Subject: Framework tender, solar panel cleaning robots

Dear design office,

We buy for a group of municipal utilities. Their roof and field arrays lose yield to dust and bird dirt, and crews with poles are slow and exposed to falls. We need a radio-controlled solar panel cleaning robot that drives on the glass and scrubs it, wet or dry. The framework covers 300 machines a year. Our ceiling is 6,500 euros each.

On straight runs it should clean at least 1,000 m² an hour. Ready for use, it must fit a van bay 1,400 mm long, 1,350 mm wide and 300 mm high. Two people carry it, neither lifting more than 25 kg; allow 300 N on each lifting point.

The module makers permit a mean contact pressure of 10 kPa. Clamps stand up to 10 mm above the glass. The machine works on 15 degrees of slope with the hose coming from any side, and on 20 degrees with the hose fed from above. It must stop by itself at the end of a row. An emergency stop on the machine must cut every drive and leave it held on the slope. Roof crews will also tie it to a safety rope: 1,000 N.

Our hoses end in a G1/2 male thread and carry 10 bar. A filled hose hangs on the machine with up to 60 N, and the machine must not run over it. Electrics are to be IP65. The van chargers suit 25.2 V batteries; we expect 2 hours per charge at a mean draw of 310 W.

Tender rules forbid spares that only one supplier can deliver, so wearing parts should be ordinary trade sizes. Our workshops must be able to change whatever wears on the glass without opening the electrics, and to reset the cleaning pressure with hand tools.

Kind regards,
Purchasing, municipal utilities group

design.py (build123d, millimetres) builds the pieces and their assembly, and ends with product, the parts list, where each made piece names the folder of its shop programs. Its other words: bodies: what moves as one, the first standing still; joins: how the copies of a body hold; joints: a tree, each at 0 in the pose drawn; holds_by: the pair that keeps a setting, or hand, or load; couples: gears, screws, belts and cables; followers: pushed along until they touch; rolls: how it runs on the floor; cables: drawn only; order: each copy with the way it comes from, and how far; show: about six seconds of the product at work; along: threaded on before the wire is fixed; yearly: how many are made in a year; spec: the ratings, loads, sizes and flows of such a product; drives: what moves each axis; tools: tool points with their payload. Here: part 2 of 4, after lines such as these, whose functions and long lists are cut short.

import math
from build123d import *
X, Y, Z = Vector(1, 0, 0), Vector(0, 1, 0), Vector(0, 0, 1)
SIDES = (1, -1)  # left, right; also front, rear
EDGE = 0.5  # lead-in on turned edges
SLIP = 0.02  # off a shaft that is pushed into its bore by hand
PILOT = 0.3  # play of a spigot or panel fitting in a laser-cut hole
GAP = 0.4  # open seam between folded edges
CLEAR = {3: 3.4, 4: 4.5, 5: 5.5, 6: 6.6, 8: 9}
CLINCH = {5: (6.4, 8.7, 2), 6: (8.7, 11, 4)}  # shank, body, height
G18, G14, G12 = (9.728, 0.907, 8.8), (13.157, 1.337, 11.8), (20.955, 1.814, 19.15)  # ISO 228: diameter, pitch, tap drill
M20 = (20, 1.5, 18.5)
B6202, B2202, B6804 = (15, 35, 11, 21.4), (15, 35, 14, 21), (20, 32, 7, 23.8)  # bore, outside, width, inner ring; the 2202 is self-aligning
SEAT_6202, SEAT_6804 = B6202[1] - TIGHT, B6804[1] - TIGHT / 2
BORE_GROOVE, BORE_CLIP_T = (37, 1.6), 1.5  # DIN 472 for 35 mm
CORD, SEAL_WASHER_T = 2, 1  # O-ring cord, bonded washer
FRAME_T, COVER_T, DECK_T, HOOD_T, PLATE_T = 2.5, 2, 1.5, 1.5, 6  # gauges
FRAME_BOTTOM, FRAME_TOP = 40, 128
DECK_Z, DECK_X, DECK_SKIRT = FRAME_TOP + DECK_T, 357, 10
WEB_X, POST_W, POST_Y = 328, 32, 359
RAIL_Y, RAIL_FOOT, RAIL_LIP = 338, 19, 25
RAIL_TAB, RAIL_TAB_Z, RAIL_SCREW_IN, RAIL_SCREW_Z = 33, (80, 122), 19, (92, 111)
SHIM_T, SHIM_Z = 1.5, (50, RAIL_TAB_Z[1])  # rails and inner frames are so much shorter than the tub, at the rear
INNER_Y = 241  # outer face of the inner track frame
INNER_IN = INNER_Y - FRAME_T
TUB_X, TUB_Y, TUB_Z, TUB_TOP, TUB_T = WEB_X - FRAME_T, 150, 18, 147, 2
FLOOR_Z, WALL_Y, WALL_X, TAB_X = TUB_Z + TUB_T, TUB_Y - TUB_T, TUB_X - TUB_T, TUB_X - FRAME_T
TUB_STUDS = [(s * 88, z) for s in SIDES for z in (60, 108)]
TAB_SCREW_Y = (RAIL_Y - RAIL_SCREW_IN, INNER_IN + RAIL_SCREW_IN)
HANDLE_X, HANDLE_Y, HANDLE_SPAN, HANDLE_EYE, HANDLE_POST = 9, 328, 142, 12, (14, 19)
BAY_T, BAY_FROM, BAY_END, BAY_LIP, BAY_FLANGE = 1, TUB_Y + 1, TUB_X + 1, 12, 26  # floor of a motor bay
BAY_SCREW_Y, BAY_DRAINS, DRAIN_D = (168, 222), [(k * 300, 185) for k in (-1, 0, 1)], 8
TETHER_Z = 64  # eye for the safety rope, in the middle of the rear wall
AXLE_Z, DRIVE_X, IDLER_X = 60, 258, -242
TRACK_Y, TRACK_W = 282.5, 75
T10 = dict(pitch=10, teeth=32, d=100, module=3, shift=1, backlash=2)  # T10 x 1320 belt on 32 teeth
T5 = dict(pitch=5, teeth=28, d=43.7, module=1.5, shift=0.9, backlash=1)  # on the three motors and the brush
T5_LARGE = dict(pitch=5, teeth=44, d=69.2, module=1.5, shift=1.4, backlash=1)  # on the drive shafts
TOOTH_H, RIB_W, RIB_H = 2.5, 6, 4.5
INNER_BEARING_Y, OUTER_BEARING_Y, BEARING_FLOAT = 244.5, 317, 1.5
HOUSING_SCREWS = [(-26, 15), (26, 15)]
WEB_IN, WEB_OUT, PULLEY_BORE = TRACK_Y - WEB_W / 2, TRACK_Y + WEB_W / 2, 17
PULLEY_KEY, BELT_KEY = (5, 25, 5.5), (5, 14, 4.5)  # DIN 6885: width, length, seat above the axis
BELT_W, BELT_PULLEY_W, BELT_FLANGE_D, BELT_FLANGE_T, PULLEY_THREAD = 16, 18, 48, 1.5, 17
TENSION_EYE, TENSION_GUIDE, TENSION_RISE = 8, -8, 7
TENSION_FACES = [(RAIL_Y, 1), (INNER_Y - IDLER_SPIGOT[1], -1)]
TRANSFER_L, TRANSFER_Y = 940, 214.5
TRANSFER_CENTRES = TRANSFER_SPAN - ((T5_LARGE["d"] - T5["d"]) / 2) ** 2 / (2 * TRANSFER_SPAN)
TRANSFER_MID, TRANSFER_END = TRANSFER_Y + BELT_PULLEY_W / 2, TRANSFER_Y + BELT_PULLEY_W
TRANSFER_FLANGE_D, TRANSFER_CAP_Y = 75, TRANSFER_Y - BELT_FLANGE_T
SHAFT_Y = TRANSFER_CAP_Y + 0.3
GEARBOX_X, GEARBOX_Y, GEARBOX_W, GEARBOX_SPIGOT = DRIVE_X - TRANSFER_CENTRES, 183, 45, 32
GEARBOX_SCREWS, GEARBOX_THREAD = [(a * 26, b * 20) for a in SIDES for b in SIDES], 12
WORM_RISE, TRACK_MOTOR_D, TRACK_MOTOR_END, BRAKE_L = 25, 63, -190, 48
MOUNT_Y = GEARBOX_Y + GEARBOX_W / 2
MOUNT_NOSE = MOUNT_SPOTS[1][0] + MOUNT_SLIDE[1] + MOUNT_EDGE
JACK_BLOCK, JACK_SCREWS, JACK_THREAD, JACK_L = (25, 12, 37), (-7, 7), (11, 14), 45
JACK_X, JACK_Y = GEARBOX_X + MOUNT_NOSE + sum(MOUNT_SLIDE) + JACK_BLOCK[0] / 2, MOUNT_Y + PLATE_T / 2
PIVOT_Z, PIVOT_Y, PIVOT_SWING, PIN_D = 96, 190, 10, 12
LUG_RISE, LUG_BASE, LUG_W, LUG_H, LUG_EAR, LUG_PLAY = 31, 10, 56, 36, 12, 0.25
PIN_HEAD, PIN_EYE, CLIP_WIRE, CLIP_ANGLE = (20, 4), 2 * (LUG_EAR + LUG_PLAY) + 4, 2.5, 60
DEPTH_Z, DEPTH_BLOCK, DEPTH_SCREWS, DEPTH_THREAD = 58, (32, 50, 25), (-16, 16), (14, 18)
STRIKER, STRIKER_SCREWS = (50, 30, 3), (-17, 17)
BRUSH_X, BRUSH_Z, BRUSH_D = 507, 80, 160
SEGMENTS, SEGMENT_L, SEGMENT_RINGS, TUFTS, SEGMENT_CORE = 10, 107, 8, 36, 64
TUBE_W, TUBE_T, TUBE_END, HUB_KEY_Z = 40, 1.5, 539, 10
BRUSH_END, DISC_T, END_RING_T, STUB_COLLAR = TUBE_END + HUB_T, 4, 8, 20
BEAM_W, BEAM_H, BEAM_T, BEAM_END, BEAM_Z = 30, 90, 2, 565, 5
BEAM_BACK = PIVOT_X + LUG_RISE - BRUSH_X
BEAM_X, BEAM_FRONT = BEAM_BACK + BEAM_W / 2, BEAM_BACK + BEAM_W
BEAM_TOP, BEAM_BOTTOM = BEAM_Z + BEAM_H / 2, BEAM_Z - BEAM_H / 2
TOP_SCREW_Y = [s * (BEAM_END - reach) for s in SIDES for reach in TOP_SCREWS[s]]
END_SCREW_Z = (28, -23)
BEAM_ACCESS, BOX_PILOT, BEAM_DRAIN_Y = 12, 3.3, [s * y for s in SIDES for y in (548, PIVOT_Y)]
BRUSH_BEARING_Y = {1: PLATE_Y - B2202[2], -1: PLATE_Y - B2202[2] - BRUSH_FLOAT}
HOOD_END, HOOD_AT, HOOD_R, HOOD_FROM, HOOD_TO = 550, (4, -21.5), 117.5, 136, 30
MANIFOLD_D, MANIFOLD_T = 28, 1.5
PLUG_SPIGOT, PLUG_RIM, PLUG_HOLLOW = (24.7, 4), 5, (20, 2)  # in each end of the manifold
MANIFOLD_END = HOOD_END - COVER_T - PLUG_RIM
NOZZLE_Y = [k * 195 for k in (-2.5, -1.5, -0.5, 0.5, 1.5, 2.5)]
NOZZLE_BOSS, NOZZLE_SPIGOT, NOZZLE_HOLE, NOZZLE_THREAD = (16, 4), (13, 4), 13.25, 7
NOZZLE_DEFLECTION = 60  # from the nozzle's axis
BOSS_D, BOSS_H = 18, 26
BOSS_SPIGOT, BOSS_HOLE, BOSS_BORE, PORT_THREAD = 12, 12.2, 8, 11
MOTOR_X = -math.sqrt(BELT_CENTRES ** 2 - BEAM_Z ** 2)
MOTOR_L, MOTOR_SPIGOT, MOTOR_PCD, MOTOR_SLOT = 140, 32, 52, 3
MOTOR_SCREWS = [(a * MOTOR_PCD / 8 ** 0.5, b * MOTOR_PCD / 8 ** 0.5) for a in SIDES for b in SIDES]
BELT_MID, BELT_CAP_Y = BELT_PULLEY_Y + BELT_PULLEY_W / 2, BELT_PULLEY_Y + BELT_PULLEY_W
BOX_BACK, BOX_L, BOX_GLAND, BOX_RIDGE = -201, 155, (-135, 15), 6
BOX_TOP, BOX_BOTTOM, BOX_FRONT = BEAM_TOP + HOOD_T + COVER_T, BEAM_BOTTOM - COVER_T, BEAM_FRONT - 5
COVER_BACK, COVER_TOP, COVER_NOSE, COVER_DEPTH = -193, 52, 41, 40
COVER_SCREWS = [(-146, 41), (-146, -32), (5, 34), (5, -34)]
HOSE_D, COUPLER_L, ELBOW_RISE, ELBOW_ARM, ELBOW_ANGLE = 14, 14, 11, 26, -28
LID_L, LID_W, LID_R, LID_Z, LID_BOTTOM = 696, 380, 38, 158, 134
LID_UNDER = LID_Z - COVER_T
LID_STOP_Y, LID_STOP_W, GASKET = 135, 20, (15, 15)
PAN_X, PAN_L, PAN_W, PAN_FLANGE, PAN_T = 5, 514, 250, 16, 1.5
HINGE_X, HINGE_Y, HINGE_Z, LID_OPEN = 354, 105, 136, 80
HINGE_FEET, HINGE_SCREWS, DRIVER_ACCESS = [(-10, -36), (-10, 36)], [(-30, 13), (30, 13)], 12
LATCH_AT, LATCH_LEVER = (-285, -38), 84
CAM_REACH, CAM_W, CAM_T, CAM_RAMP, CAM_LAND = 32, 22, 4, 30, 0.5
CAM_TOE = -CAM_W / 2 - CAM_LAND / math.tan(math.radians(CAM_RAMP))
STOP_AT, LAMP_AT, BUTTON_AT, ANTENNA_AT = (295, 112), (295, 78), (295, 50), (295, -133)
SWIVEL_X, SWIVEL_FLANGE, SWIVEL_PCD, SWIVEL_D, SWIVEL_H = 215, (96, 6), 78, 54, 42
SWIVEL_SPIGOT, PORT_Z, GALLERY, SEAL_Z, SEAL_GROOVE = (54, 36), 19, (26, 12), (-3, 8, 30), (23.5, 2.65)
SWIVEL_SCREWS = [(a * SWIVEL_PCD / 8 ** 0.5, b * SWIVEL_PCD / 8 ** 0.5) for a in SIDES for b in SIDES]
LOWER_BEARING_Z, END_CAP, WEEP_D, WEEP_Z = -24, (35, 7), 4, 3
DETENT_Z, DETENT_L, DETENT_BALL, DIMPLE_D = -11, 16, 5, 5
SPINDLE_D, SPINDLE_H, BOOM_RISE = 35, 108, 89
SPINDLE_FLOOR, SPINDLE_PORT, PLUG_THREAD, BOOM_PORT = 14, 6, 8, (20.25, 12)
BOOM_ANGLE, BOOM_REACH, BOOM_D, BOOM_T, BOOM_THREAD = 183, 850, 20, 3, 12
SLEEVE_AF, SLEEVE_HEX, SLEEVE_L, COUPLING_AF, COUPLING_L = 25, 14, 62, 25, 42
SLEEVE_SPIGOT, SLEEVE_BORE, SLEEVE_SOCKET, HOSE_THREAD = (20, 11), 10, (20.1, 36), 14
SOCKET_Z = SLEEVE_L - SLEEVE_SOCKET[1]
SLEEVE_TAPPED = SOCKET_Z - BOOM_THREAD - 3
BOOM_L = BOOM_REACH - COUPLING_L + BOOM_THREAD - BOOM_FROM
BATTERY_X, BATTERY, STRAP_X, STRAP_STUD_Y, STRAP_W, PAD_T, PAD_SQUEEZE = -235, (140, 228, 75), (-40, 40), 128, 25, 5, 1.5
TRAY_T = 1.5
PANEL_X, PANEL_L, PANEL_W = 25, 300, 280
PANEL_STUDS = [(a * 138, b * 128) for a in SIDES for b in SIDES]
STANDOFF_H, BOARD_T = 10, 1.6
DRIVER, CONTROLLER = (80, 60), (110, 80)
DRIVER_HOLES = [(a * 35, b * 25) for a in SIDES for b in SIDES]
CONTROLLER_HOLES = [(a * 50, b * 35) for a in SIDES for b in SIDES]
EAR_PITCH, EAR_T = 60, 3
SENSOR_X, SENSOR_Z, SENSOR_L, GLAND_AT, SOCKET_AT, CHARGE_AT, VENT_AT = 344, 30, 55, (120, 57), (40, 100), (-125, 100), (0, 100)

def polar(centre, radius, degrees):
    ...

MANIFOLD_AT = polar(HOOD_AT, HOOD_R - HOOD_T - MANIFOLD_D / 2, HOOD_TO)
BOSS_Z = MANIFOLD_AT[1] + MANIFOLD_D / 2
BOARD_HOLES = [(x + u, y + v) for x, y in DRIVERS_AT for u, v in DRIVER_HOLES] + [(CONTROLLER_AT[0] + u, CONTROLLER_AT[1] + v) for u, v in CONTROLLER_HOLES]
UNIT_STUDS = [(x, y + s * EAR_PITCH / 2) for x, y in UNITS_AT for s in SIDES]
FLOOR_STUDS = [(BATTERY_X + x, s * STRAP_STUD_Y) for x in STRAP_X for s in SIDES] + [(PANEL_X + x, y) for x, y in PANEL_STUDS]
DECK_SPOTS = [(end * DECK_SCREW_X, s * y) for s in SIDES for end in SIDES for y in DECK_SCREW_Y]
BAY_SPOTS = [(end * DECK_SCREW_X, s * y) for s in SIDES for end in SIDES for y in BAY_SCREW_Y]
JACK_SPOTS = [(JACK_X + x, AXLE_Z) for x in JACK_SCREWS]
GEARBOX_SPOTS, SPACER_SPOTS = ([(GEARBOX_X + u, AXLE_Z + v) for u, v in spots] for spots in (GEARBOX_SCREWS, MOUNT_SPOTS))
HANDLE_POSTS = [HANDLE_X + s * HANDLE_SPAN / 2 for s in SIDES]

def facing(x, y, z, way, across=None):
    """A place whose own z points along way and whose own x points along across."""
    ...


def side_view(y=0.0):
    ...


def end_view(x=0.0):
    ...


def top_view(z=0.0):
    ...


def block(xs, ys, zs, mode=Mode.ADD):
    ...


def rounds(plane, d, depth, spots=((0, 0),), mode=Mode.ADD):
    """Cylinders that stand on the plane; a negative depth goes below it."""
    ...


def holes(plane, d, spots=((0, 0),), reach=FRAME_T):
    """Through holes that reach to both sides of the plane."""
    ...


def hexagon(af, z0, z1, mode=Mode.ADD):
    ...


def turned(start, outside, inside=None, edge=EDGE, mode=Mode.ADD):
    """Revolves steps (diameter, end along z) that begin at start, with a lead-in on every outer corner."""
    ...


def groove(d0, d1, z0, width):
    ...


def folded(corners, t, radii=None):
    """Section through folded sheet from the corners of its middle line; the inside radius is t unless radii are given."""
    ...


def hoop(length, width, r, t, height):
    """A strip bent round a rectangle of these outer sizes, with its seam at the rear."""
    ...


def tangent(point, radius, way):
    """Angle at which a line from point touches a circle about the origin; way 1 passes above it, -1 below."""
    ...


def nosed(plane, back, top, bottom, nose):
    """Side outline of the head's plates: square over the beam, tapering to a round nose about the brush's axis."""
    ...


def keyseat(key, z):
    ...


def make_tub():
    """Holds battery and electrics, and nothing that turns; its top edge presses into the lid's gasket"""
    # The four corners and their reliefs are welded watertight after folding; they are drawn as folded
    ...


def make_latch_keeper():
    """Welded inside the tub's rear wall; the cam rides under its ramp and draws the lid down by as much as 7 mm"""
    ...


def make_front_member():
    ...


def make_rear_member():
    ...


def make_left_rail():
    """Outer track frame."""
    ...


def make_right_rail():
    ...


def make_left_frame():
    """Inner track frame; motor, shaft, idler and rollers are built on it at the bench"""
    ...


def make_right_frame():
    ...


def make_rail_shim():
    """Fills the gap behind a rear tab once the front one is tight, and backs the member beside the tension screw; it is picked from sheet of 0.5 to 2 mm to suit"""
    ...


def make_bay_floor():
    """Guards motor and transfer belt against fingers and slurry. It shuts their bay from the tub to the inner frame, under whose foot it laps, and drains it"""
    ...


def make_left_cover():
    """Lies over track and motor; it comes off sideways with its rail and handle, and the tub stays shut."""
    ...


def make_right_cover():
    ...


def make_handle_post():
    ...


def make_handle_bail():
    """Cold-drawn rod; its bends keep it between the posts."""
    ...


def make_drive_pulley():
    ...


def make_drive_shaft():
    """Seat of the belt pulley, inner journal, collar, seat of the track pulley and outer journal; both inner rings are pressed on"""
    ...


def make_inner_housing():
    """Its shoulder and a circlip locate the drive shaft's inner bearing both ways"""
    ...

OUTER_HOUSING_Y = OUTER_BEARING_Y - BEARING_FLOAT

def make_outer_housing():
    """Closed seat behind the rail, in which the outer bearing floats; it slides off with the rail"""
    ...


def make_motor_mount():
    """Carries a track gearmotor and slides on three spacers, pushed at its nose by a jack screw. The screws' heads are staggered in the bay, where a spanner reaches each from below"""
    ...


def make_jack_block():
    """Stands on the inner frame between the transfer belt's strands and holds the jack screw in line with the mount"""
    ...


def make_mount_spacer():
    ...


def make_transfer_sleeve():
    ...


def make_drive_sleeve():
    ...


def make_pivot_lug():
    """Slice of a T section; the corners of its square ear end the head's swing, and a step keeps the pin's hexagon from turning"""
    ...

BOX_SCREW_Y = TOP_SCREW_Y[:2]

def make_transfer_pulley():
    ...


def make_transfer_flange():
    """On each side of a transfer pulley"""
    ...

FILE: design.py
def make_hood():
    """Rolled over the brush; its rear flange lies on the beam."""
    r, z, sweep_by = HOOD_R - HOOD_T / 2, BEAM_TOP + HOOD_T / 2, HOOD_FROM - HOOD_TO
    start, end = polar(HOOD_AT, r, HOOD_FROM), polar(HOOD_AT, r, HOOD_TO)
    foot = (start[0] - (start[1] - z) * math.tan(math.radians(180 - HOOD_FROM)), z)
    crown = polar(HOOD_AT, r / math.cos(math.radians(sweep_by / 2)), HOOD_TO + sweep_by / 2)
    boss = math.degrees(math.acos((MANIFOLD_AT[0] - HOOD_AT[0]) / r)) - 0.5
    u, v = polar(HOOD_AT, r, boss)
    with BuildPart() as hood:
        section = folded([(BEAM_BACK + 1, z), foot, crown, polar(end, 2, HOOD_TO - 90)], HOOD_T, [HOOD_T, HOOD_R - HOOD_T])
        extrude(side_view() * section, amount=HOOD_END - COVER_T, both=True)
        holes(top_view(z), CLEAR[6], [(BEAM_X, y) for y in TOP_SCREW_Y])
        with BuildSketch(Plane((u, 0, v), x_dir=Y, z_dir=X.rotate(Axis.Y, -boss))):
            Ellipse(BOSS_D / 2 + 0.6, 15.8)
        extrude(amount=4, both=True, mode=Mode.SUBTRACT)
    return hood.part


def make_hood_cheek():
    """Welded to each end of the hood; it hides the manifold's plug, and its heel props the hood on the beam."""
    nose, heel = MANIFOLD_D / 2 + HOOD_T, BEAM_FRONT
    rear = (heel, HOOD_AT[1] + math.sqrt(HOOD_R ** 2 - (heel - HOOD_AT[0]) ** 2))
    front, under = polar(MANIFOLD_AT, nose, HOOD_TO), polar(MANIFOLD_AT, nose, HOOD_TO - 180)
    with BuildPart() as cheek:
        with BuildSketch(side_view()):
            with BuildLine():
                ThreePointArc(rear, polar(HOOD_AT, HOOD_R, 90), front)
                ThreePointArc(front, polar(MANIFOLD_AT, nose, HOOD_TO - 90), under)
                ThreePointArc(under, (HOOD_AT[0], 71), (heel + 7, 36))
                Polyline((heel + 7, 36), (heel, 36), rear)
            make_face()
        extrude(amount=COVER_T / 2, both=True)
    return cheek.part


def make_manifold():
    """Water pipe welded along the hood's lip."""
    r = MANIFOLD_D / 2
    with BuildPart() as pipe:
        with BuildSketch(side_view()):
            Circle(r)
            Circle(r - MANIFOLD_T, mode=Mode.SUBTRACT)
        extrude(amount=MANIFOLD_END, both=True)
        rounds(top_view(), BOSS_HOLE, r, mode=Mode.SUBTRACT)
        rounds(top_view(), NOZZLE_HOLE, -r, [(0, y) for y in NOZZLE_Y], Mode.SUBTRACT)
    return pipe.part


def make_manifold_plug():
    """Welded all round into the bare pipe and dressed flush, so that no seam of hood or cheek holds water"""
    with BuildPart() as plug:
        turned(-PLUG_SPIGOT[1], [(PLUG_SPIGOT[0], 0), (MANIFOLD_D, PLUG_RIM)], [PLUG_HOLLOW, (0, PLUG_RIM)])
    return plug.part


def make_nozzle_boss():
    """Welded into the manifold; G1/8 for a nozzle"""
    with BuildPart() as boss:
        turned(-NOZZLE_BOSS[1], [(NOZZLE_BOSS[0], 0), NOZZLE_SPIGOT], [(G18[0], NOZZLE_SPIGOT[1])])
    return boss.part


def make_inlet_boss():
    """Welded into the manifold; G1/4 for a push-in coupler."""
    with BuildPart() as boss:
        turned(-4, [(BOSS_SPIGOT, 0), (BOSS_D, BOSS_H)], [(BOSS_BORE, BOSS_H - PORT_THREAD - 5), (G14[2], BOSS_H - PORT_THREAD), (G14[0], BOSS_H)])
    return boss.part


def make_motor_box():
    t = COVER_T
    back, top, floor = BOX_BACK + t / 2, BOX_TOP - t / 2, BOX_BOTTOM + t
    with BuildPart() as box:
        extrude(side_view() * folded([(BOX_FRONT, top), (back, top), (back, floor)], t), amount=BOX_L, dir=-Y)
        block((BOX_BACK, BOX_BACK + 2 * t), (-BOX_L, 2 * t - BOX_L), (floor, BOX_TOP), Mode.SUBTRACT)
        wall = folded([(back, -BOX_L / 2), (back, t / 2 - BOX_L), (BEAM_BACK - 0.5, t / 2 - BOX_L)], t)
        extrude(top_view(floor) * wall, amount=BOX_TOP - floor - 2 * t, dir=Z)
        block((BOX_BACK + 2 * t, BEAM_BACK - 0.5), (-BOX_L, t - BOX_L), (floor, BOX_TOP - t - GAP))
        holes(side_view(t / 2 - BOX_L), 12 + PILOT, [BOX_GLAND])
        holes(top_view(top), CLEAR[6], [(BEAM_X, y - BEAM_END) for y in BOX_SCREW_Y])
    return box.part


def make_motor_box_floor():
    """Welded under the box and screwed to the beam"""
    with BuildPart() as floor:
        block((BOX_BACK, BOX_FRONT), (-BOX_L, 0), (0, COVER_T))
        fillet(floor.edges().filter_by(Axis.Z).group_by(Axis.Y)[0], 2 * COVER_T)
        holes(top_view(), CLEAR[4], [(BEAM_X, y - BEAM_END) for y in BOX_SCREW_Y])
        holes(top_view(), DRAIN_D, [(BEAM_X, BEAM_DRAIN_Y[0] - BEAM_END)])
    return floor.part


def make_cover_band():
    t = COVER_T
    r, back, top = COVER_NOSE - t / 2, COVER_BACK + t, COVER_TOP - t / 2
    far = r * math.tan(math.radians(tangent((BEAM_FRONT, top), r, 1) + 90) / 2)
    with BuildPart() as band:
        extrude(side_view() * folded([(back, top), (BEAM_FRONT, top), (far, -r), (back, -r)], t, [t, COVER_NOSE - t]), amount=COVER_DEPTH, dir=Y)
        block((back, back + t), (COVER_DEPTH - t, COVER_DEPTH), (-COVER_NOSE, COVER_TOP), Mode.SUBTRACT)
    return band.part


def make_cover_lid():
    """Welded to the band; its rear edge is folded down to close the cover."""
    t = COVER_T
    back = COVER_BACK + t / 2
    with BuildPart() as lid:
        extrude(nosed(side_view(), COVER_BACK + 2 * t, COVER_TOP, -COVER_NOSE, COVER_NOSE), amount=t, dir=Y)
        extrude(top_view(-COVER_NOSE) * folded([(back, -COVER_DEPTH), (back, t / 2), (BEAM_BACK, t / 2)], t), amount=COVER_TOP + COVER_NOSE, dir=Z)
        holes(side_view(), CLEAR[4], COVER_SCREWS)
    return lid.part


# ---------------------------------------------------------------- lid, swivel and boom

def make_lid_top():
    with BuildPart() as top:
        with BuildSketch():
            RectangleRounded(LID_L, LID_W, LID_R)
        extrude(amount=COVER_T)
        holes(top_view(), SWIVEL_SPIGOT[0] + PILOT, [(SWIVEL_X, 0)])
        holes(top_view(), CLINCH[5][0], [(SWIVEL_X + u, v) for u, v in SWIVEL_SCREWS])
        holes(top_view(), 22 + PILOT, [STOP_AT, LATCH_AT])
        holes(top_view(), 16 + PILOT, [LAMP_AT, BUTTON_AT])
        holes(top_view(), 6.5, [ANTENNA_AT])
    return top.part


def make_lid_pan():
    """Bonded under the lid by its four flanges. The closed box takes the boom's leverage, and its floor holds the swivel's spigot"""
    t, top = PAN_T, LID_UNDER - LID_BOTTOM - PAN_T / 2
    with BuildPart() as pan:
        for plane, size, across in ((end_view(), PAN_W, PAN_L), (side_view(), PAN_L, PAN_W)):
            wall, rim = (size - t) / 2, size / 2 + PAN_FLANGE
            extrude(plane * folded([(-rim, top), (-wall, top), (-wall, t / 2), (wall, t / 2), (wall, top), (rim, top)], t), amount=across / 2 - 2 * t, both=True)
        holes(top_view(), SWIVEL_SPIGOT[0] + PILOT, [(SWIVEL_X - PAN_X, 0)])
    return pan.part


def make_lid_skirt():
    with BuildPart() as skirt:
        hoop(LID_L, LID_W, LID_R, COVER_T, LID_UNDER - LID_BOTTOM)
        for s in SIDES:  # two feet stand on the rear member and fix the gasket's squeeze
            block((-LID_L / 2, COVER_T - LID_L / 2), [s * LID_STOP_Y + k * LID_STOP_W / 2 for k in SIDES], (FRAME_TOP - LID_BOTTOM, 0))
        holes(end_view(LID_L / 2), CLEAR[4], [(s * HINGE_Y + y, HINGE_Z + z - LID_BOTTOM) for s in SIDES for y, z in HINGE_SCREWS])
    return skirt.part


def make_latch_cam():
    """Turns under the keeper with its bevel first"""
    with BuildPart() as cam:
        with BuildSketch():
            with Locations(((CAM_W / 2 - CAM_REACH) / 2, 0)):
                RectangleRounded(CAM_REACH + CAM_W / 2, CAM_W, 6)
            Rectangle(8.2, 8.2, mode=Mode.SUBTRACT)
        extrude(amount=CAM_T)
        split(bisect_by=Plane((0, CAM_TOE, 0), z_dir=Z.rotate(Axis.X, CAM_RAMP)), keep=Keep.BOTTOM)
    return cam.part


def make_swivel_body():
    """An O-ring and a 6804 bearing lie on each side of the water gallery, and the outlet is G1/4. A third O-ring and an end cap keep the drain out of the tub."""
    low, width, shoulder = -SWIVEL_SPIGOT[1], B6804[2], LOWER_BEARING_Z + B6804[2]
    bore = [(END_CAP[0], LOWER_BEARING_Z - 1), (SEAT_6804, shoulder), (27, shoulder + 1), (B6804[0] + 0.3, SWIVEL_H - width - 1), (27, SWIVEL_H - width), (SEAT_6804, SWIVEL_H)]
    with BuildPart() as body:
        turned(low, [(SWIVEL_SPIGOT[0], 0), SWIVEL_FLANGE, (SWIVEL_D, SWIVEL_H - 6), (SWIVEL_D - 10, SWIVEL_H)], bore)
        groove(B6804[0], GALLERY[0], PORT_Z - GALLERY[1] / 2, GALLERY[1])
        for z in SEAL_Z:
            groove(B6804[0], SEAL_GROOVE[0], z - SEAL_GROOVE[1] / 2, SEAL_GROOVE[1])
        groove(B6804[0], SEAL_GROOVE[0], WEEP_Z - 1, 2)  # what leaks drains onto the lid, fore or aft as the robot leans
        holes(end_view(), WEEP_D, [(0, WEEP_Z)], SWIVEL_FLANGE[0])
        holes(side_view(), 8, [(0, DETENT_Z)], SWIVEL_SPIGOT[0])  # M8 for two ball plungers
        holes(top_view(), CLEAR[5], SWIVEL_SCREWS, SWIVEL_FLANGE[1])
        rounds(end_view(), G14[2], SWIVEL_D, [(0, PORT_Z)], Mode.SUBTRACT)
        rounds(end_view(SWIVEL_D / 2), G14[0], -PORT_THREAD, [(0, PORT_Z)], Mode.SUBTRACT)
    return body.part


CIRCLIP_GROOVE = (19, 1.3)  # DIN 471 for 20 mm
PORT_SINK = SPINDLE_PORT + 2


def make_swivel_spindle():
    """Hollow; water comes in at the side port and leaves by the countersunk cross hole, and a G1/4 plug shuts the top."""
    outside, r = [(B6804[0] - SLIP, SWIVEL_H), (23.5, SWIVEL_H + 1), (28, SWIVEL_H + 7), (SPINDLE_D, SPINDLE_H)], B6804[0] / 2
    with BuildPart() as spindle:
        turned(LOWER_BEARING_Z - 4, outside, [(0, SPINDLE_FLOOR), (G14[2], SPINDLE_H - PLUG_THREAD), (G14[0], SPINDLE_H)])
        groove(CIRCLIP_GROOVE[0], B6804[0] + 1, LOWER_BEARING_Z - CIRCLIP_GROOVE[1], CIRCLIP_GROOVE[1])
        for z, d, sink in ((PORT_Z, SPINDLE_PORT, PORT_SINK), (DETENT_Z, DIMPLE_D / 2, DIMPLE_D)):  # the lower pair of countersinks parks the boom astern
            with Locations(*[facing(0, s * r, z, Y * s) for s in SIDES]):
                CounterSinkHole(d / 2, sink / 2, r, counter_sink_angle=90)
        rounds(end_view(SPINDLE_D / 2), BOOM_PORT[0], -BOOM_PORT[1], [(0, BOOM_RISE)], Mode.SUBTRACT)
        with Locations(facing(SPINDLE_D / 2 - BOOM_PORT[1], 0, BOOM_RISE, -X)):  # the drill's point
            Cone(BOOM_PORT[0] / 2, 0, 0.3 * BOOM_PORT[0], align=(Align.CENTER, Align.CENTER, Align.MIN), mode=Mode.SUBTRACT)
    return spindle.part


def make_boom_sleeve():
    """Welded all round into the spindle. The boom is bonded in its long socket, which takes the bending; the M20 x 1.5 behind takes only the water's push."""
    bore = [(SLEEVE_BORE, SLEEVE_TAPPED - 4), (M20[2], SLEEVE_TAPPED), (M20[0], SOCKET_Z), (SLEEVE_SOCKET[0], SLEEVE_L)]
    with BuildPart() as joint:
        hexagon(SLEEVE_AF, -SLEEVE_SPIGOT[1], SLEEVE_L)
        turned(-SLEEVE_SPIGOT[1], [(SLEEVE_SPIGOT[0], 0), (30, SLEEVE_HEX), (SLEEVE_AF - 1, SLEEVE_L)], bore, mode=Mode.INTERSECT)
    return joint.part


def make_boom():
    """Threaded M20 x 1.5 at both ends."""
    with BuildPart() as boom:
        turned(0, [(BOOM_D, BOOM_L)], [(BOOM_D - 2 * BOOM_T, BOOM_L)], edge=0)
        chamfer(boom.edges().filter_by(GeomType.CIRCLE).group_by(SortBy.RADIUS)[-1], EDGE)
    return boom.part


def make_hose_coupling():
    """M20 x 1.5 on the boom, G1/2 for the supply hose."""
    with BuildPart() as coupling:
        hexagon(COUPLING_AF, 0, COUPLING_L)
        turned(0, [(30, COUPLING_L)], [(M20[0], BOOM_THREAD + 2), (M20[2], COUPLING_L - HOSE_THREAD - 6), (G12[2], COUPLING_L - HOSE_THREAD), (G12[0], COUPLING_L)], mode=Mode.INTERSECT)
        for z in (12, 26):
            groove(COUPLING_AF - 0.5, 32, z, 4)
    return coupling.part


# ---------------------------------------------------------------- electrics

def make_battery_tray():
    t = TRAY_T
    x = BATTERY[0] / 2 + t + 0.5 + t / 2
    with BuildPart() as tray:
        extrude(side_view() * folded([(-x, 30), (-x, t / 2), (x, t / 2), (x, 30)], t), amount=STRAP_STUD_Y + 12, both=True)
        holes(top_view(), CLEAR[5], [(u, s * STRAP_STUD_Y) for u in STRAP_X for s in SIDES])
    return tray.part


def make_battery_strap():
    t = COVER_T
    y, top, foot = BATTERY[1] / 2 + 1 + t / 2, BATTERY[2] + PAD_T - PAD_SQUEEZE + t / 2, STRAP_STUD_Y + 10
    with BuildPart() as strap:
        extrude(end_view() * folded([(-foot, t / 2), (-y, t / 2), (-y, top), (y, top), (y, t / 2), (foot, t / 2)], t), amount=STRAP_W / 2, both=True)
        holes(top_view(), CLEAR[5], [(0, s * STRAP_STUD_Y) for s in SIDES])
    return strap.part


def make_electrics_plate():
    with BuildPart() as plate:
        with BuildSketch():
            RectangleRounded(PANEL_L, PANEL_W, 6)
        extrude(amount=TRAY_T)
        holes(top_view(), CLEAR[5], PANEL_STUDS)
        holes(top_view(), 4.2, [(x - PANEL_X, y) for x, y in BOARD_HOLES])
        holes(top_view(), 4, [(x - PANEL_X, y) for x, y in UNIT_STUDS])
    return plate.part


def board(size, spots):
    with BuildPart() as bare:
        with BuildSketch():
            RectangleRounded(*size, 2)
        extrude(amount=BOARD_T)
        holes(top_view(), 3.2, spots)
    return bare.part


def make_driver_board():
    return board(DRIVER, DRIVER_HOLES)


def make_controller_board():
    return board(CONTROLLER, CONTROLLER_HOLES)


# ---------------------------------------------------------------- bought parts

SOCKET_AF = {3: 2, 4: 2.5, 5: 3, 6: 4, 8: 5}
NUT = {4: (7, 3.2), 5: (8, 4.7), 6: (10, 5.2), 8: (13, 6.8)}


def make_button_screw(d, length):
    """ISO 7380"""
    r, k = {4: 3.8, 5: 4.75, 6: 5.25, 8: 7}[d], 0.55 * d
    with BuildPart() as screw:
        with BuildSketch(Plane.XZ):
            with BuildLine():
                Polyline((0.42 * r, k), (0, k), (0, -length), (d / 2, -length), (d / 2, 0), (r, 0), (r, 0.15 * k))
                ThreePointArc((r, 0.15 * k), (0.76 * r, 0.66 * k), (0.42 * r, k))
            make_face()
        revolve(axis=Axis.Z)
        hexagon(SOCKET_AF[d], 0.4 * k, k, Mode.SUBTRACT)
    return screw.part


def make_cap_screw(d, length):
    """ISO 4762"""
    with BuildPart() as screw:
        turned(-length, [(d, 0), ({3: 5.5, 5: 8.5, 6: 10}[d], d)], edge=0.3)
        hexagon({3: 2.5, 5: 4, 6: 5}[d], 0.45 * d, d, Mode.SUBTRACT)
    return screw.part


def make_hex_screw(d, length):
    """ISO 4017"""
    with BuildPart() as screw:
        rounds(top_view(), d, -length)
        hexagon(NUT[d][0], 0, {6: 4, 8: 5.3}[d])
    return screw.part


def make_tapping_screw():
    with BuildPart() as screw:
        turned(-9.5, [(4.2, 0), (8, 3.4)], edge=1)
    return screw.part


def make_nut(d, af=None, height=None):
    af, height = (af, height) if af else NUT[d]
    with BuildPart() as nut:
        hexagon(af, 0, height)
        holes(top_view(), d, reach=height)
    return nut.part


def make_lock_nut(d, af, height, collar):
    """ISO 7040"""
    with BuildPart() as nut:
        hexagon(af, 0, height)
        turned(0, [(0.93 * af, collar)])
        holes(top_view(), d, reach=collar)
    return nut.part


def make_ring(bore, d, height):
    with BuildPart() as ring:
        turned(0, [(d, height)], [(bore, height)], edge=0)
    return ring.part


def make_clinch_nut(d):
    shank, body, height = CLINCH[d]
    with BuildPart() as nut:
        turned(-0.9, [(shank, 0), (body, height)], [(d, height)], edge=0)
    return nut.part


def make_stud(d, length):
    with BuildPart() as stud:
        rounds(top_view(), d, length)
    return stud.part


def make_bearing_ring(size, inner):
    bore, d, width, ring = size
    with BuildPart() as race:
        turned(0, [(ring if inner else d, width)], [(bore if inner else ring + 0.5, width)], edge=0.3)
    return race.part


def make_key(key):
    with BuildPart() as feather:
        with BuildSketch(end_view(key[2])):
            SlotOverall(key[1], key[0], rotation=90)
        extrude(amount=key[0])
    return feather.part


def make_clip(bore, d, thickness, mouth):
    with BuildPart() as clip:
        turned(0, [(d, thickness)], [(bore, thickness)], edge=0)
        block((0, d), (-mouth / 2, mouth / 2), (0, thickness), Mode.SUBTRACT)
    return clip.part


def make_o_ring(bore):
    with BuildPart() as ring:
        Torus((bore + CORD) / 2, CORD / 2)
    return ring.part


def make_r_clip():
    """Its straight leg goes through the pin along x, and its bow springs over it."""
    eye, r, lean = 20, 6, 13
    with BuildPart() as clip:
        with BuildLine() as path:
            leg = Line((-PIN_D, 0), (eye, 0))
            loop = JernArc(leg @ 1, leg % 1, r, 180 + lean)
            back = PolarLine(loop @ 1, (loop @ 1).dot(-(loop % 1)), direction=loop % 1)
            bow = JernArc(back @ 1, back % 1, (back @ 1).length, 35)
            JernArc(bow @ 1, bow % 1, 4, -70)
        with BuildSketch(end_view(-PIN_D)):
            Circle(CLIP_WIRE / 2)
        sweep(path=path.wire())
    return clip.part


def make_end_cap():
    with BuildPart() as cap:
        turned(0, [END_CAP], [(0, 1), (END_CAP[0] - 3, END_CAP[1])], edge=0)
    return cap.part


DETENT_NOSE = B6804[0] / 2 + 0.5
DETENT_SEAT = (B6804[0] / 2 - DIMPLE_D / 2 + DETENT_BALL / 2 ** 0.5) / (math.cos(math.radians(BOOM_ANGLE - 180)) - math.sin(math.radians(BOOM_ANGLE - 180)))


def make_detent_body():
    with BuildPart() as body:
        turned(0, [(8, DETENT_L)], [(DETENT_BALL - 0.5, 0.3), (DETENT_BALL + 0.1, DETENT_L - 4), (0, DETENT_L)], edge=0)
        hexagon(4, DETENT_L - 3, DETENT_L, Mode.SUBTRACT)
        rounds(top_view(), DETENT_BALL + 0.1, 1, mode=Mode.SUBTRACT)
    return body.part


def make_detent_ball():
    with BuildPart() as ball:
        Sphere(DETENT_BALL / 2)
    return ball.part


def belt_outline(front, rear, centres, out, rise, root, tip):
    """Corners of a toothed outline that runs round two pulleys on the x axis, so far out from their tips, with teeth that stand inward by rise."""
    pitch = front["pitch"]
    large, small = (pitch * pulley["teeth"] / math.tau for pulley in (front, rear))
    wrap = math.acos((small - large) / centres)
    arc, straight = large * wrap, centres * math.sin(wrap)
    half = arc + straight + small * (math.pi - wrap)

    def place(s, height):
        side, s = (1, s) if 0 <= s <= half else (-1, -s % (2 * half))
        share = min(max(s - arc, 0) / straight, 1)
        angle = min(s, arc) / large + max(s - arc - straight, 0) / small
        x, y = polar((centres * (0.5 - share), 0), (front["d"] * (1 - share) + rear["d"] * share) / 2 + height, math.degrees(angle))
        return x, side * y

    tooth = [(-root / 2, out), (-tip / 2, out - rise), (tip / 2, out - rise), (root / 2, out)]
    return [place(k * pitch + s, height) for k in range(round(2 * half / pitch)) for s, height in tooth]


def make_track_belt():
    """T10 teeth and a guide rib inside, a grooved soft tread outside."""
    centres, r = DRIVE_X - IDLER_X, T10["d"] / 2 + 0.05
    with BuildPart() as belt:
        with BuildSketch():
            Polygon(*belt_outline(T10, T10, centres, AXLE_Z - T10["d"] / 2, 3, 3, 2), align=None)
            Polygon(*belt_outline(T10, T10, centres, 0.05, TOOTH_H + 0.05, 5.3, 3.2), align=None, mode=Mode.SUBTRACT)
        extrude(amount=TRACK_W / 2, both=True)
        with BuildSketch():
            SlotCenterToCenter(centres, 2 * r + 2)
            SlotCenterToCenter(centres, 2 * (r - RIB_H), mode=Mode.SUBTRACT)
        extrude(amount=RIB_W / 2, both=True)
    return belt.part


def make_t5_belt(front, centres):
    """From a motor's pulley forward to the one that it drives."""
    ends = [((s * centres / 2, 0), pulley["d"] / 2 + 1) for s, pulley in zip(SIDES, (front, T5))]
    wrap = math.degrees(math.acos((ends[1][1] - ends[0][1]) / centres))
    with BuildPart() as belt:
        with BuildSketch():
            with BuildLine():
                arcs = [ThreePointArc(*[polar(*end, a) for a in (wrap, apex, -wrap)]) for end, apex in zip(ends, (0, 180))]
                for k in (0, 1):
                    Line(arcs[0] @ k, arcs[1] @ k)
            make_face()
            Polygon(*belt_outline(front, T5, centres, 0.03, 1.2, 2.65, 1.6), align=None, mode=Mode.SUBTRACT)
        extrude(amount=BELT_W / 2, both=True)
    return belt.part

def square_bore(length):
    block(*[(-(TUBE_W + 0.3) / 2, (TUBE_W + 0.3) / 2)] * 2, (0, length), Mode.SUBTRACT)


def make_end_ring():
    """Squeezed from 8 to 6 mm at each end of the stack; the two take up 4 mm of the segments' scatter and growth"""
    with BuildPart() as ring:
        rounds(top_view(), SEGMENT_CORE, END_RING_T)
        square_bore(END_RING_T)
    return ring.part


def make_brush_segment():
    """Rings of tufts on a polypropylene core, which doesn't swell, with a square bore. Each tuft is one blade"""
    pitch, step = SEGMENT_L / SEGMENT_RINGS, 360 / TUFTS
    with BuildPart() as segment:
        rounds(top_view(), SEGMENT_CORE, SEGMENT_L)
        for ring in range(SEGMENT_RINGS):
            tuft = [(BRUSH_D / 4, -0.5), (BRUSH_D / 2, -0.36), (BRUSH_D / 2, 0.36)]
            with BuildSketch(top_view(ring * pitch + 0.5)):
                Polygon(*[polar((0, 0), r, (k + ring / 4 + a) * step) for k in range(TUFTS) for r, a in tuft], align=None)
        extrude(amount=pitch - 1)
        square_bore(SEGMENT_L)
    return segment.part


def make_worm_gearmotor():
    """Worm box with motor and brake lying along -x; the output's axis is y, and its shaft is fitted for either hand."""
    w = GEARBOX_W / 2
    with BuildPart() as case:
        with BuildSketch(side_view()):
            with Locations((0, 6.5)):
                RectangleRounded(70, 83, 8)
        extrude(amount=w, both=True)
        rounds(side_view(w + 3), GEARBOX_SPIGOT, GEARBOX_W + 6)
        for d, x0, x1 in ((40, -30, -40), (TRACK_MOTOR_D, -40, TRACK_MOTOR_END + BRAKE_L), (TRACK_MOTOR_D - 3, TRACK_MOTOR_END + BRAKE_L, TRACK_MOTOR_END)):
            rounds(end_view(x0), d, x1 - x0, [(0, WORM_RISE)])
        holes(side_view(), 17.1, reach=GEARBOX_W)
        for s in SIDES:
            rounds(side_view(s * w), 5, s * GEARBOX_THREAD, GEARBOX_SCREWS, Mode.SUBTRACT)
    return case.part


def make_motor_shaft(start, shoulder, seat):
    """Output of a gearmotor, keyed for a pulley that begins at seat, and tapped in its end."""
    end = seat + BELT_PULLEY_W - 0.3
    with BuildPart() as shaft:
        turned(start, [(17, shoulder), (B2202[0] - SLIP, end)], [(0, end - PULLEY_THREAD), (6, end)], edge=0.3)
        keyseat(BELT_KEY, seat + BELT_PULLEY_W / 2)
    return shaft.part


def make_brush_gearmotor():
    with BuildPart() as case:
        turned(-MOTOR_L, [(60, 12 - MOTOR_L), (64, -50), (66, 0), (MOTOR_SPIGOT, 3)], [(0, -20), (17.1, 3)], edge=1)
        rounds(top_view(), 5, -12, MOTOR_SCREWS, Mode.SUBTRACT)
    return case.part


def make_cover_pillar():
    with BuildPart() as pillar:
        hexagon(6, 0, COVER_DEPTH)
        rounds(top_view(), 4, -PLATE_T)
        rounds(top_view(COVER_DEPTH), 4, -11, mode=Mode.SUBTRACT)
    return pillar.part


def make_lid_gasket():
    """Foam tape laid as a frame over the tub's edge."""
    band, t = GASKET
    length, width = 2 * TUB_X - TUB_T, 2 * TUB_Y - TUB_T
    with BuildPart() as gasket:
        with BuildSketch():
            Rectangle(length + band, width + band)
            Rectangle(length - band, width - band, mode=Mode.SUBTRACT)
        extrude(amount=-t)
    return gasket.part


def make_strap_pad():
    with BuildPart() as pad:
        block((-STRAP_W / 2, STRAP_W / 2), (-100, 100), (-PAD_T, 0))
    return pad.part


HINGE_FOOT_Z = (FRAME_TOP - HINGE_Z, -2.5)


def make_hinge_base():
    with BuildPart() as base:
        block((-17, 8), (-43, 43), (HINGE_FOOT_Z[0], -4))
        block((-4, 4), (-16.3, 16.3), (-6, -4), Mode.SUBTRACT)
        for s in SIDES:
            rounds(side_view(s * 16.3), 10, -s * 12)
            block((-4, 4), (s * 16.3, s * 28.3), (-6, 0))
        rounds(side_view(20), 5, 40)
        rounds(top_view(-4), 12, HINGE_FOOT_Z[1] + 4, HINGE_FEET)
        holes(top_view(), 5, HINGE_FEET, -HINGE_FOOT_Z[0])
    return base.part


def make_hinge_leaf():
    """Its heel meets the base when the lid is fully open."""
    inside = LID_L / 2 - COVER_T - HINGE_X
    with BuildPart() as leaf:
        rounds(side_view(16), 10, 32)
        block((inside - 4, 0), (-16, 16), (-4, -2))
        block((inside - 4, inside), (-40, 40), (-2, 18))
        with Locations(Rot(0, -LID_OPEN, 0)):
            block((0, 8), (-16, 16), (-4, -1))
        holes(side_view(), 5.05, reach=20)
        holes(end_view(inside), 4, HINGE_SCREWS, 4)
    return leaf.part


def make_latch_body():
    """A quarter-circle pocket limits the lever's turn."""
    with BuildPart() as body:
        turned(-16, [(22, 0), (26, 3)], [(12.1, 3)])
        with BuildSketch(top_view(-8)):
            Circle(9.2)
            with Locations((-1.5, -1.5)):
                Rectangle(20, 20, align=Align.MIN, mode=Mode.INTERSECT)
        extrude(amount=4.2, mode=Mode.SUBTRACT)
    return body.part


CAM_Z = FRAME_TOP - LID_Z


def make_latch_lever():
    with BuildPart() as lever:
        rounds(top_view(CAM_Z), 12, 9 - CAM_Z)
        with BuildSketch(top_view(3.1)):
            with Locations((0, LATCH_LEVER / 2 - 4)):
                SlotOverall(LATCH_LEVER + 8, 16, rotation=90)
        extrude(amount=6)
        fillet(lever.edges().group_by(Axis.Z)[-1], 2)
        block((-1.5, 1.5), (0, 8.8), (-7.9, -3.9))
        block((-4, 4), (-4, 4), (CAM_Z - CAM_T + 0.2, CAM_Z))
        rounds(top_view(CAM_Z - CAM_T), 5, 12, mode=Mode.SUBTRACT)
    return lever.part


def make_switch_body(d, collar, depth, stroke):
    """Panel switch of thread d; the plunger's collar runs in its chamber."""
    with BuildPart() as body:
        turned(-depth, [(d - 2, -14), (d, 0), collar], [(0, -4 - stroke), (d - 5, -2), (d - 8, collar[1])], edge=0.3)
    return body.part


def make_stop_mushroom():
    with BuildPart() as mushroom:
        turned(-4, [(16.8, -2), (13.8, 13), (40, 22)], edge=0)
        fillet(mushroom.edges().sort_by(Axis.Z)[-1], 6)
    return mushroom.part


def make_power_cap():
    with BuildPart() as cap:
        turned(-4, [(10.8, -2), (7.8, 4), (15, 5.5)], edge=0)
    return cap.part


def make_lamp():
    with BuildPart() as lamp:
        turned(-28, [(14, -14), (16, 0), (22, 2), (19, 10)], edge=0)
        fillet(lamp.edges().sort_by(Axis.Z)[-1], 5)
    return lamp.part


def make_antenna_base():
    """SMA bulkhead socket, 1/4-36."""
    with BuildPart() as base:
        turned(-14, [(4, -8), (6.35, 14)], edge=0)
        hexagon(9, 0, 8)
    return base.part


def make_antenna():
    with BuildPart() as whip:
        turned(8, [(9, 21)], [(6.35, 14.5), (0, 21)])
        rounds(end_view(), 6, 32, [(0, 17.5)])
    return whip.part


def make_coupler():
    """Straight push-in coupler, G1/4 to 14 mm tube."""
    with BuildPart() as coupler:
        turned(-9, [(G14[0], 0), (21, COUPLER_L)], [(9, 4), (HOSE_D, COUPLER_L)], edge=0.3)
        hexagon(22, 0, 8)
        rounds(top_view(4), HOSE_D, COUPLER_L, mode=Mode.SUBTRACT)
        holes(top_view(), 9, reach=9)
    return coupler.part


def make_elbow():
    """Plug-in elbow for 14 mm tube; its arm points along -x."""
    with BuildPart() as elbow:
        turned(4 - COUPLER_L, [(HOSE_D, 2), (22, 8), (20, ELBOW_RISE)], edge=0.3)
        with Locations((0, 0, ELBOW_RISE)):
            Sphere(10.5)
        rounds(end_view(), 20, -ELBOW_ARM, [(0, ELBOW_RISE)])
        rounds(end_view(-ELBOW_ARM), 23, 9, [(0, ELBOW_RISE)])
        rounds(top_view(ELBOW_RISE + 4), 10, -40, mode=Mode.SUBTRACT)
        rounds(end_view(), 9, -ELBOW_ARM, [(0, ELBOW_RISE)], Mode.SUBTRACT)
        rounds(end_view(-ELBOW_ARM), HOSE_D, 14, [(0, ELBOW_RISE)], Mode.SUBTRACT)
    return elbow.part


def make_nozzle():
    """It points down, and its tongue throws the fan forward. The fans are 223 wide on the glass at the deepest setting of the brush, and wider at any other"""
    mouth, heel, tongue = 7.5, -1, 9
    with BuildPart() as nozzle:
        turned(-NOZZLE_THREAD, [(G18[0], 0), (10, 13.5)], edge=0.5)
        hexagon(12, 0, 7)
        rounds(top_view(6), 5, -6 - NOZZLE_THREAD, mode=Mode.SUBTRACT)
        rounds(top_view(), 1.2, mouth, mode=Mode.SUBTRACT)
        with BuildSketch(side_view()):
            Polygon((heel, mouth), (8, mouth), polar((heel, tongue), 9, 90 - NOZZLE_DEFLECTION), (heel, tongue), align=None)
        extrude(amount=6, both=True, mode=Mode.SUBTRACT)
    return nozzle.part


def make_beam_plug():
    """Closed grommet; its lips lie on both sides of the beam's wall."""
    with BuildPart() as plug:
        turned(-BEAM_T - 1.5, [(BEAM_ACCESS + 1.5, -BEAM_T), (BEAM_ACCESS, 0), (BEAM_ACCESS + 4, 1.5)], [(BEAM_ACCESS - 3, 0), (0, 1.5)])
    return plug.part


def make_eye_nut():
    """DIN 582"""
    with BuildPart() as nut:
        turned(0, [(20, 8.5)])
        with Locations(facing(0, 0, 18, Y)):
            Torus(14, 4)
        rounds(top_view(), 8, 14, mode=Mode.SUBTRACT)
    return nut.part


def make_spindle_plug():
    with BuildPart() as plug:
        rounds(top_view(), G14[0], -7)
        hexagon(6, -5, 0, Mode.SUBTRACT)
    return plug.part


def make_gland():
    with BuildPart() as gland:
        turned(-8, [(12, 5.5), (16.7, 22)], edge=0.8)
        hexagon(15, 0, 3.5)
        holes(top_view(), 6.5, reach=22)
    return gland.part


def make_vent():
    with BuildPart() as vent:
        turned(-10, [(12, 0), (16.5, 7)], [(6, 4), (0, 7)])
        hexagon(17, 0, 3)
        rounds(top_view(), 6, 4, mode=Mode.SUBTRACT)
    return vent.part


def make_sensor():
    with BuildPart() as sensor:
        turned(0, [(12, SENSOR_L - 6), (9, SENSOR_L)], edge=0.3)
    return sensor.part


def make_head_socket():
    with BuildPart() as socket:
        turned(-14, [(20, 0), (27, 3), (22, 12)], [(0, 2), (14, 12)], edge=0.3)
    return socket.part


def make_head_plug():
    """Angled; the cable leaves along its x."""
    with BuildPart() as plug:
        turned(4, [(25, 16), (18, 30)], [(22, 12.2), (0, 30)], edge=0.5)
        rounds(top_view(3), 13.8, 10)
        rounds(end_view(), 12, 26, [(0, 23)])
    return plug.part


def make_socket_cap():
    with BuildPart() as cap:
        turned(4, [(25, 16)], [(22, 12.2), (0, 16)])
    return cap.part


def make_battery():
    length, width, height = BATTERY
    with BuildPart() as pack:
        block((-length / 2, length / 2), (-width / 2, width / 2), (0, height))
        fillet(pack.edges().filter_by(Axis.Z), 8)
        block((length / 2 - 10, length / 2), (-10.5, 10.5), (45, 55), Mode.SUBTRACT)
    return pack.part


def make_battery_plug():
    with BuildPart() as plug:
        block((-10, 0), (-10.5, 10.5), (-5, 5))
        block((0, 20), (-12, 12), (-6, 6))
        holes(end_view(), 4.5, [(s * 5.5, 0) for s in SIDES], 20)
    return plug.part


def make_unit(size, terminals):
    """Contactor, fuse holder, fused bus block or receiver: a case with two ears and terminals on top."""
    length, width, height = size
    with BuildPart() as unit:
        block((-length / 2, length / 2), (-width / 2, width / 2), (0, height))
        fillet(unit.edges().filter_by(Axis.Z), 3)
        with BuildSketch():
            SlotCenterToCenter(EAR_PITCH, 12, rotation=90)
        extrude(amount=EAR_T)
        holes(top_view(), CLEAR[4], [(0, s * EAR_PITCH / 2) for s in SIDES], EAR_T)
        rounds(top_view(height), 7, 4, terminals)
    return unit.part


FUSE_POSTS, CONTACTOR_POSTS, RECEIVER_POSTS = [(0, 15), (0, -15), (0, -5), (0, 5)], [(-8, -12), (8, -12), (0, 12)], [(-8, 12), (8, -12)]
BUS_POSTS = [(x, y) for x in (-7, 7) for y in (-15, -5, 5, 15)]

# ---------------------------------------------------------------- places

HEAD = Pos(BRUSH_X, 0, BRUSH_Z)
SWIVEL = Pos(SWIVEL_X, 0, LID_Z)
SPINDLE = SWIVEL * Rot(0, 0, BOOM_ANGLE)
BOOM = SPINDLE * facing(0, 0, BOOM_RISE, X)
INLET = HEAD * Pos(MANIFOLD_AT[0], 0, BOSS_Z + BOSS_H)
ELBOW = INLET * Pos(0, 0, COUPLER_L) * Rot(0, 0, ELBOW_ANGLE)
BELT_LINE = Vector(-MOTOR_X, 0, -BEAM_Z).normalized()
CORNERS = [(a, b) for a in SIDES for b in SIDES]


def both(x, y, z, way=1, across=X):
    """A place on the left side and its twin on the right, looking outward (way 1) or inward (-1)."""
    return [facing(x, s * y, z, Y * (s * way), across) for s in SIDES]


def sided(spots, y, way=1):
    """Places for (x, z) spots: all those on the left side, then all on the right."""
    return [facing(x, s * y, z, Y * (s * way)) for s in SIDES for x, z in spots]


def on_head(spots, y, way=1, across=X):
    return [HEAD * facing(x, y, z, Y * way, across) for x, z in spots]


def upright(spots, z, way=1):
    return [facing(x, y, z, Z * way) for x, y in spots]


def endways(spots, x, way):
    return [facing(x, y, z, X * way) for y, z in spots]


HANDLE_SPOTS = [(x, s * HANDLE_Y) for s in SIDES for x in HANDLE_POSTS]
RAIL_SPOTS, FRAME_SPOTS = ([(end, s * y, z) for s in SIDES for end in SIDES for z in RAIL_SCREW_Z] for y in TAB_SCREW_Y)
SENSOR_SPOTS = [(a * SENSOR_X, b * TRACK_Y) for a, b in CORNERS]
HOUSING_SPOTS = [(DRIVE_X + u, AXLE_Z + v) for u, v in HOUSING_SCREWS]
END_SPOTS = [(BRUSH_X + BEAM_X, BRUSH_Z + z) for z in END_SCREW_Z]
TOP_SPOTS = [(BRUSH_X + BEAM_X, y, BRUSH_Z + (BOX_TOP if y > 0 else BEAM_TOP + HOOD_T)) for y in TOP_SCREW_Y]
MOTOR_SPOTS = [(MOTOR_X + u, BEAM_Z + v) for u, v in MOTOR_SCREWS]
PULLEY_SPOTS = [(0, 0), (MOTOR_X, BEAM_Z)]
SWIVEL_SPOTS = [(SWIVEL_X + u, v) for u, v in SWIVEL_SCREWS]
TENSION_SPOTS = [(s * (y + way * TENSION_RISE), AXLE_Z) for y, way in TENSION_FACES for s in SIDES]
DEPTH_SPOTS, PIN_HEAD_Y = [(y, DEPTH_Z) for y in DEPTH_SCREWS], PIVOT_Y + LUG_PLAY + LUG_EAR
CLIP_WAY = X.rotate(Axis.Y, -CLIP_ANGLE)
STRIKER_X = BRUSH_X + BEAM_BACK - STRIKER[2]
CAP_PLACES = on_head(PULLEY_SPOTS, BELT_CAP_Y) + both(GEARBOX_X, TRANSFER_END, AXLE_Z) + both(DRIVE_X, TRANSFER_CAP_Y, AXLE_Z, -1)
BOARD_Z = FLOOR_Z + STANDOFF_H
WASHER_T = 1.6

if __name__ == "__main__":
    inner_ring, outer_ring = make_bearing_ring(B2202, True), make_bearing_ring(B2202, False)
    bore_clip, clinch_5, clinch_6 = make_clip(32.5, BORE_GROOVE[0], BORE_CLIP_T, 6), make_clinch_nut(5), make_clinch_nut(6)
    button_4x10, button_5x8, button_5x10, button_5x16 = make_button_screw(4, 10), make_button_screw(5, 8), make_button_screw(5, 10), make_button_screw(5, 16)
    button_6x12, button_6x16, tapping_screw = make_button_screw(6, 12), make_button_screw(6, 16), make_tapping_screw()
    cap_6x12, lock_nut_5, socket, socket_nut = make_cap_screw(6, 12), make_lock_nut(5, 8, 4.7, 6.2), make_head_socket(), make_nut(20, 24, 4)
    washer_5, washer_6, wide_washer = make_ring(5.3, 10, 1), make_ring(6.4, 12, WASHER_T), make_ring(6.4, 18, WASHER_T)
    lug, gland, gland_nut, coupler, belt_key = make_pivot_lug(), make_gland(), make_nut(12, 15, 3), make_coupler(), make_key(BELT_KEY)
    nut_22, nut_16, hex_6x45, button_5x12 = make_nut(22, 25, 4), make_nut(16, 19, 3), make_hex_screw(6, JACK_L), make_button_screw(5, 12)

    def at(places, piece):
        return [place * piece for place in places]

    assembly = Compound(children=[
        Location() * make_tub(),  # Tub-1
        Pos(WEB_X, 0, 0) * make_front_member(),  # Front member-1
        Pos(-WEB_X, 0, 0) * Rot(0, 0, 180) * make_rear_member(),  # Rear member-1
        Pos(0, RAIL_Y, 0) * make_left_rail(),  # Left rail-1
        Pos(0, -RAIL_Y, 0) * make_right_rail(),  # Right rail-1
        Pos(0, INNER_IN, 0) * make_left_frame(),  # Left frame-1
        Pos(0, -INNER_IN, 0) * make_right_frame(),  # Right frame-1
        Pos(-WALL_X, LATCH_AT[1], FRAME_TOP) * make_latch_keeper(),  # Latch keeper-1
        *at([p for s in SIDES for p in endways(TUB_STUDS, s * WALL_X, s)], make_stud(6, 15)),  # Tub stud
        *at([p for s in SIDES for p in endways(TUB_STUDS, s * WEB_X, s)], make_lock_nut(6, 10, 5.2, 7)),  # Tub nut
        *at([facing(TAB_X if end > 0 else SHIM_T - TAB_X, y, z, X * -end) for end, y, z in RAIL_SPOTS + FRAME_SPOTS], clinch_6),  # Rail nut
        *at(endways([(s * y, 0) for y in TAB_SCREW_Y for s in SIDES], -TUB_X, 1), make_rail_shim()),  # Rail shim
        *at([facing(end * WEB_X, y, z, X * end) for end, y, z in RAIL_SPOTS + FRAME_SPOTS], button_6x12),  # Rail screw
        *at(upright(FLOOR_STUDS, TUB_Z), make_stud(5, 15)),  # Floor stud
        Pos(0, 0, DECK_Z) * make_left_cover(),  # Left cover-1
        Pos(0, 0, DECK_Z) * make_right_cover(),  # Right cover-1
        *at(upright(DECK_SPOTS, FRAME_TOP - FRAME_T, -1), clinch_5),  # Deck nut
        *at(upright(DECK_SPOTS, DECK_Z), washer_5),  # Deck washer
        *at(upright(DECK_SPOTS, DECK_Z + 1), button_5x10),  # Deck screw
        *at([Rot(0, 0, a) for a in (0, 180)], make_bay_floor()),  # Bay floor
        *at(upright(BAY_SPOTS, FRAME_BOTTOM + FRAME_T), clinch_5),  # Bay nut
        *at(upright(BAY_SPOTS, FRAME_BOTTOM - BAY_T, -1), button_5x8),  # Bay screw
        facing(-WEB_X, 0, TETHER_Z, -X) * make_eye_nut(),  # Tether eye-1
        facing(-WALL_X, 0, TETHER_Z, X) * make_ring(8.7, 14, SEAL_WASHER_T),  # Tether washer-1
        facing(SEAL_WASHER_T - WALL_X, 0, TETHER_Z, X) * make_hex_screw(8, 16),  # Tether screw-1
        *at(upright(HANDLE_SPOTS, DECK_Z), make_handle_post()),  # Handle post
        *at(upright(HANDLE_SPOTS, FRAME_TOP - FRAME_T, -1), button_5x10),  # Handle screw
        *at([Pos(HANDLE_X, s * HANDLE_Y, DECK_Z + HANDLE_EYE) for s in SIDES], make_handle_bail()),  # Handle bail

        *at([Pos(GEARBOX_X, s * GEARBOX_Y, AXLE_Z) for s in SIDES], make_worm_gearmotor()),  # Track gearmotor
        *at(both(GEARBOX_X, GEARBOX_Y, AXLE_Z), make_motor_shaft(-GEARBOX_W / 2, TRANSFER_Y - BELT_FLANGE_T - GEARBOX_Y, TRANSFER_Y - GEARBOX_Y)),  # Track gearmotor output
        *at([facing(GEARBOX_X, y, AXLE_Z, -Y) for y in (MOUNT_Y + PLATE_T, -MOUNT_Y)], make_motor_mount()),  # Motor mount
        *at(sided(GEARBOX_SPOTS, MOUNT_Y + PLATE_T), button_5x16),  # Gearbox screw
        *at(sided(SPACER_SPOTS, MOUNT_Y + PLATE_T), make_mount_spacer()),  # Mount spacer
        *at(sided(SPACER_SPOTS, INNER_Y), clinch_6),  # Mount nut
        *at(sided(SPACER_SPOTS, MOUNT_Y, -1), washer_6),  # Mount washer
        *at(sided(SPACER_SPOTS, MOUNT_Y - WASHER_T, -1), hex_6x45),  # Mount screw
        *at(both(JACK_X, INNER_IN, AXLE_Z, -1), make_jack_block()),  # Jack block
        *at(sided(JACK_SPOTS, INNER_Y), button_5x12),  # Jack block screw
        *at(endways([(s * JACK_Y, AXLE_Z) for s in SIDES], JACK_X + JACK_BLOCK[0] / 2, 1), make_nut(6)),  # Jack nut
        *at(endways([(s * JACK_Y, AXLE_Z) for s in SIDES], GEARBOX_X + MOUNT_NOSE + JACK_L, 1), hex_6x45),  # Jack screw
        *at(both(DRIVE_X, TRANSFER_Y, AXLE_Z), make_transfer_pulley()),  # Transfer pulley
        *at(both(DRIVE_X, TRANSFER_END, AXLE_Z) + both(DRIVE_X, TRANSFER_CAP_Y, AXLE_Z), make_transfer_flange()),  # Transfer flange
        *at(both(DRIVE_X, TRANSFER_END + BELT_FLANGE_T, AXLE_Z), make_transfer_sleeve()),  # Transfer sleeve
        *at(both((DRIVE_X + GEARBOX_X) / 2, TRANSFER_MID, AXLE_Z), make_t5_belt(T5_LARGE, TRANSFER_CENTRES)),  # Transfer belt
        *at([facing(DRIVE_X, s * INNER_IN, AXLE_Z, Y * s, X * -s) for s in SIDES], make_inner_housing()),  # Inner housing
        *at(sided(HOUSING_SPOTS, INNER_IN, -1), button_6x12),  # Inner housing screw
        *at(both(DRIVE_X, INNER_BEARING_Y, AXLE_Z) + both(DRIVE_X, OUTER_BEARING_Y, AXLE_Z), inner_ring),  # Drive bearing inner
        *at(both(DRIVE_X, INNER_BEARING_Y, AXLE_Z) + both(DRIVE_X, OUTER_BEARING_Y, AXLE_Z), outer_ring),  # Drive bearing outer
        *at(both(DRIVE_X, INNER_BEARING_Y + B2202[2], AXLE_Z) + on_head([(0, 0)], BRUSH_BEARING_Y[1], -1), bore_clip),  # Bearing circlip
        *at(both(DRIVE_X, SHAFT_Y, AXLE_Z), make_drive_shaft()),  # Drive shaft
        *at(both(DRIVE_X, TRACK_Y, AXLE_Z), make_key(PULLEY_KEY)),  # Pulley key
        *at(both(DRIVE_X, TRACK_Y, AXLE_Z), make_drive_pulley()),  # Drive pulley
        *at(both(DRIVE_X, WEB_OUT, AXLE_Z), make_drive_sleeve()),  # Drive sleeve
        *at([facing(DRIVE_X, s * OUTER_HOUSING_Y, AXLE_Z, Y * s, X * -s) for s in SIDES], make_outer_housing()),  # Outer housing
        *at(sided(HOUSING_SPOTS, RAIL_Y), wide_washer),  # Housing washer
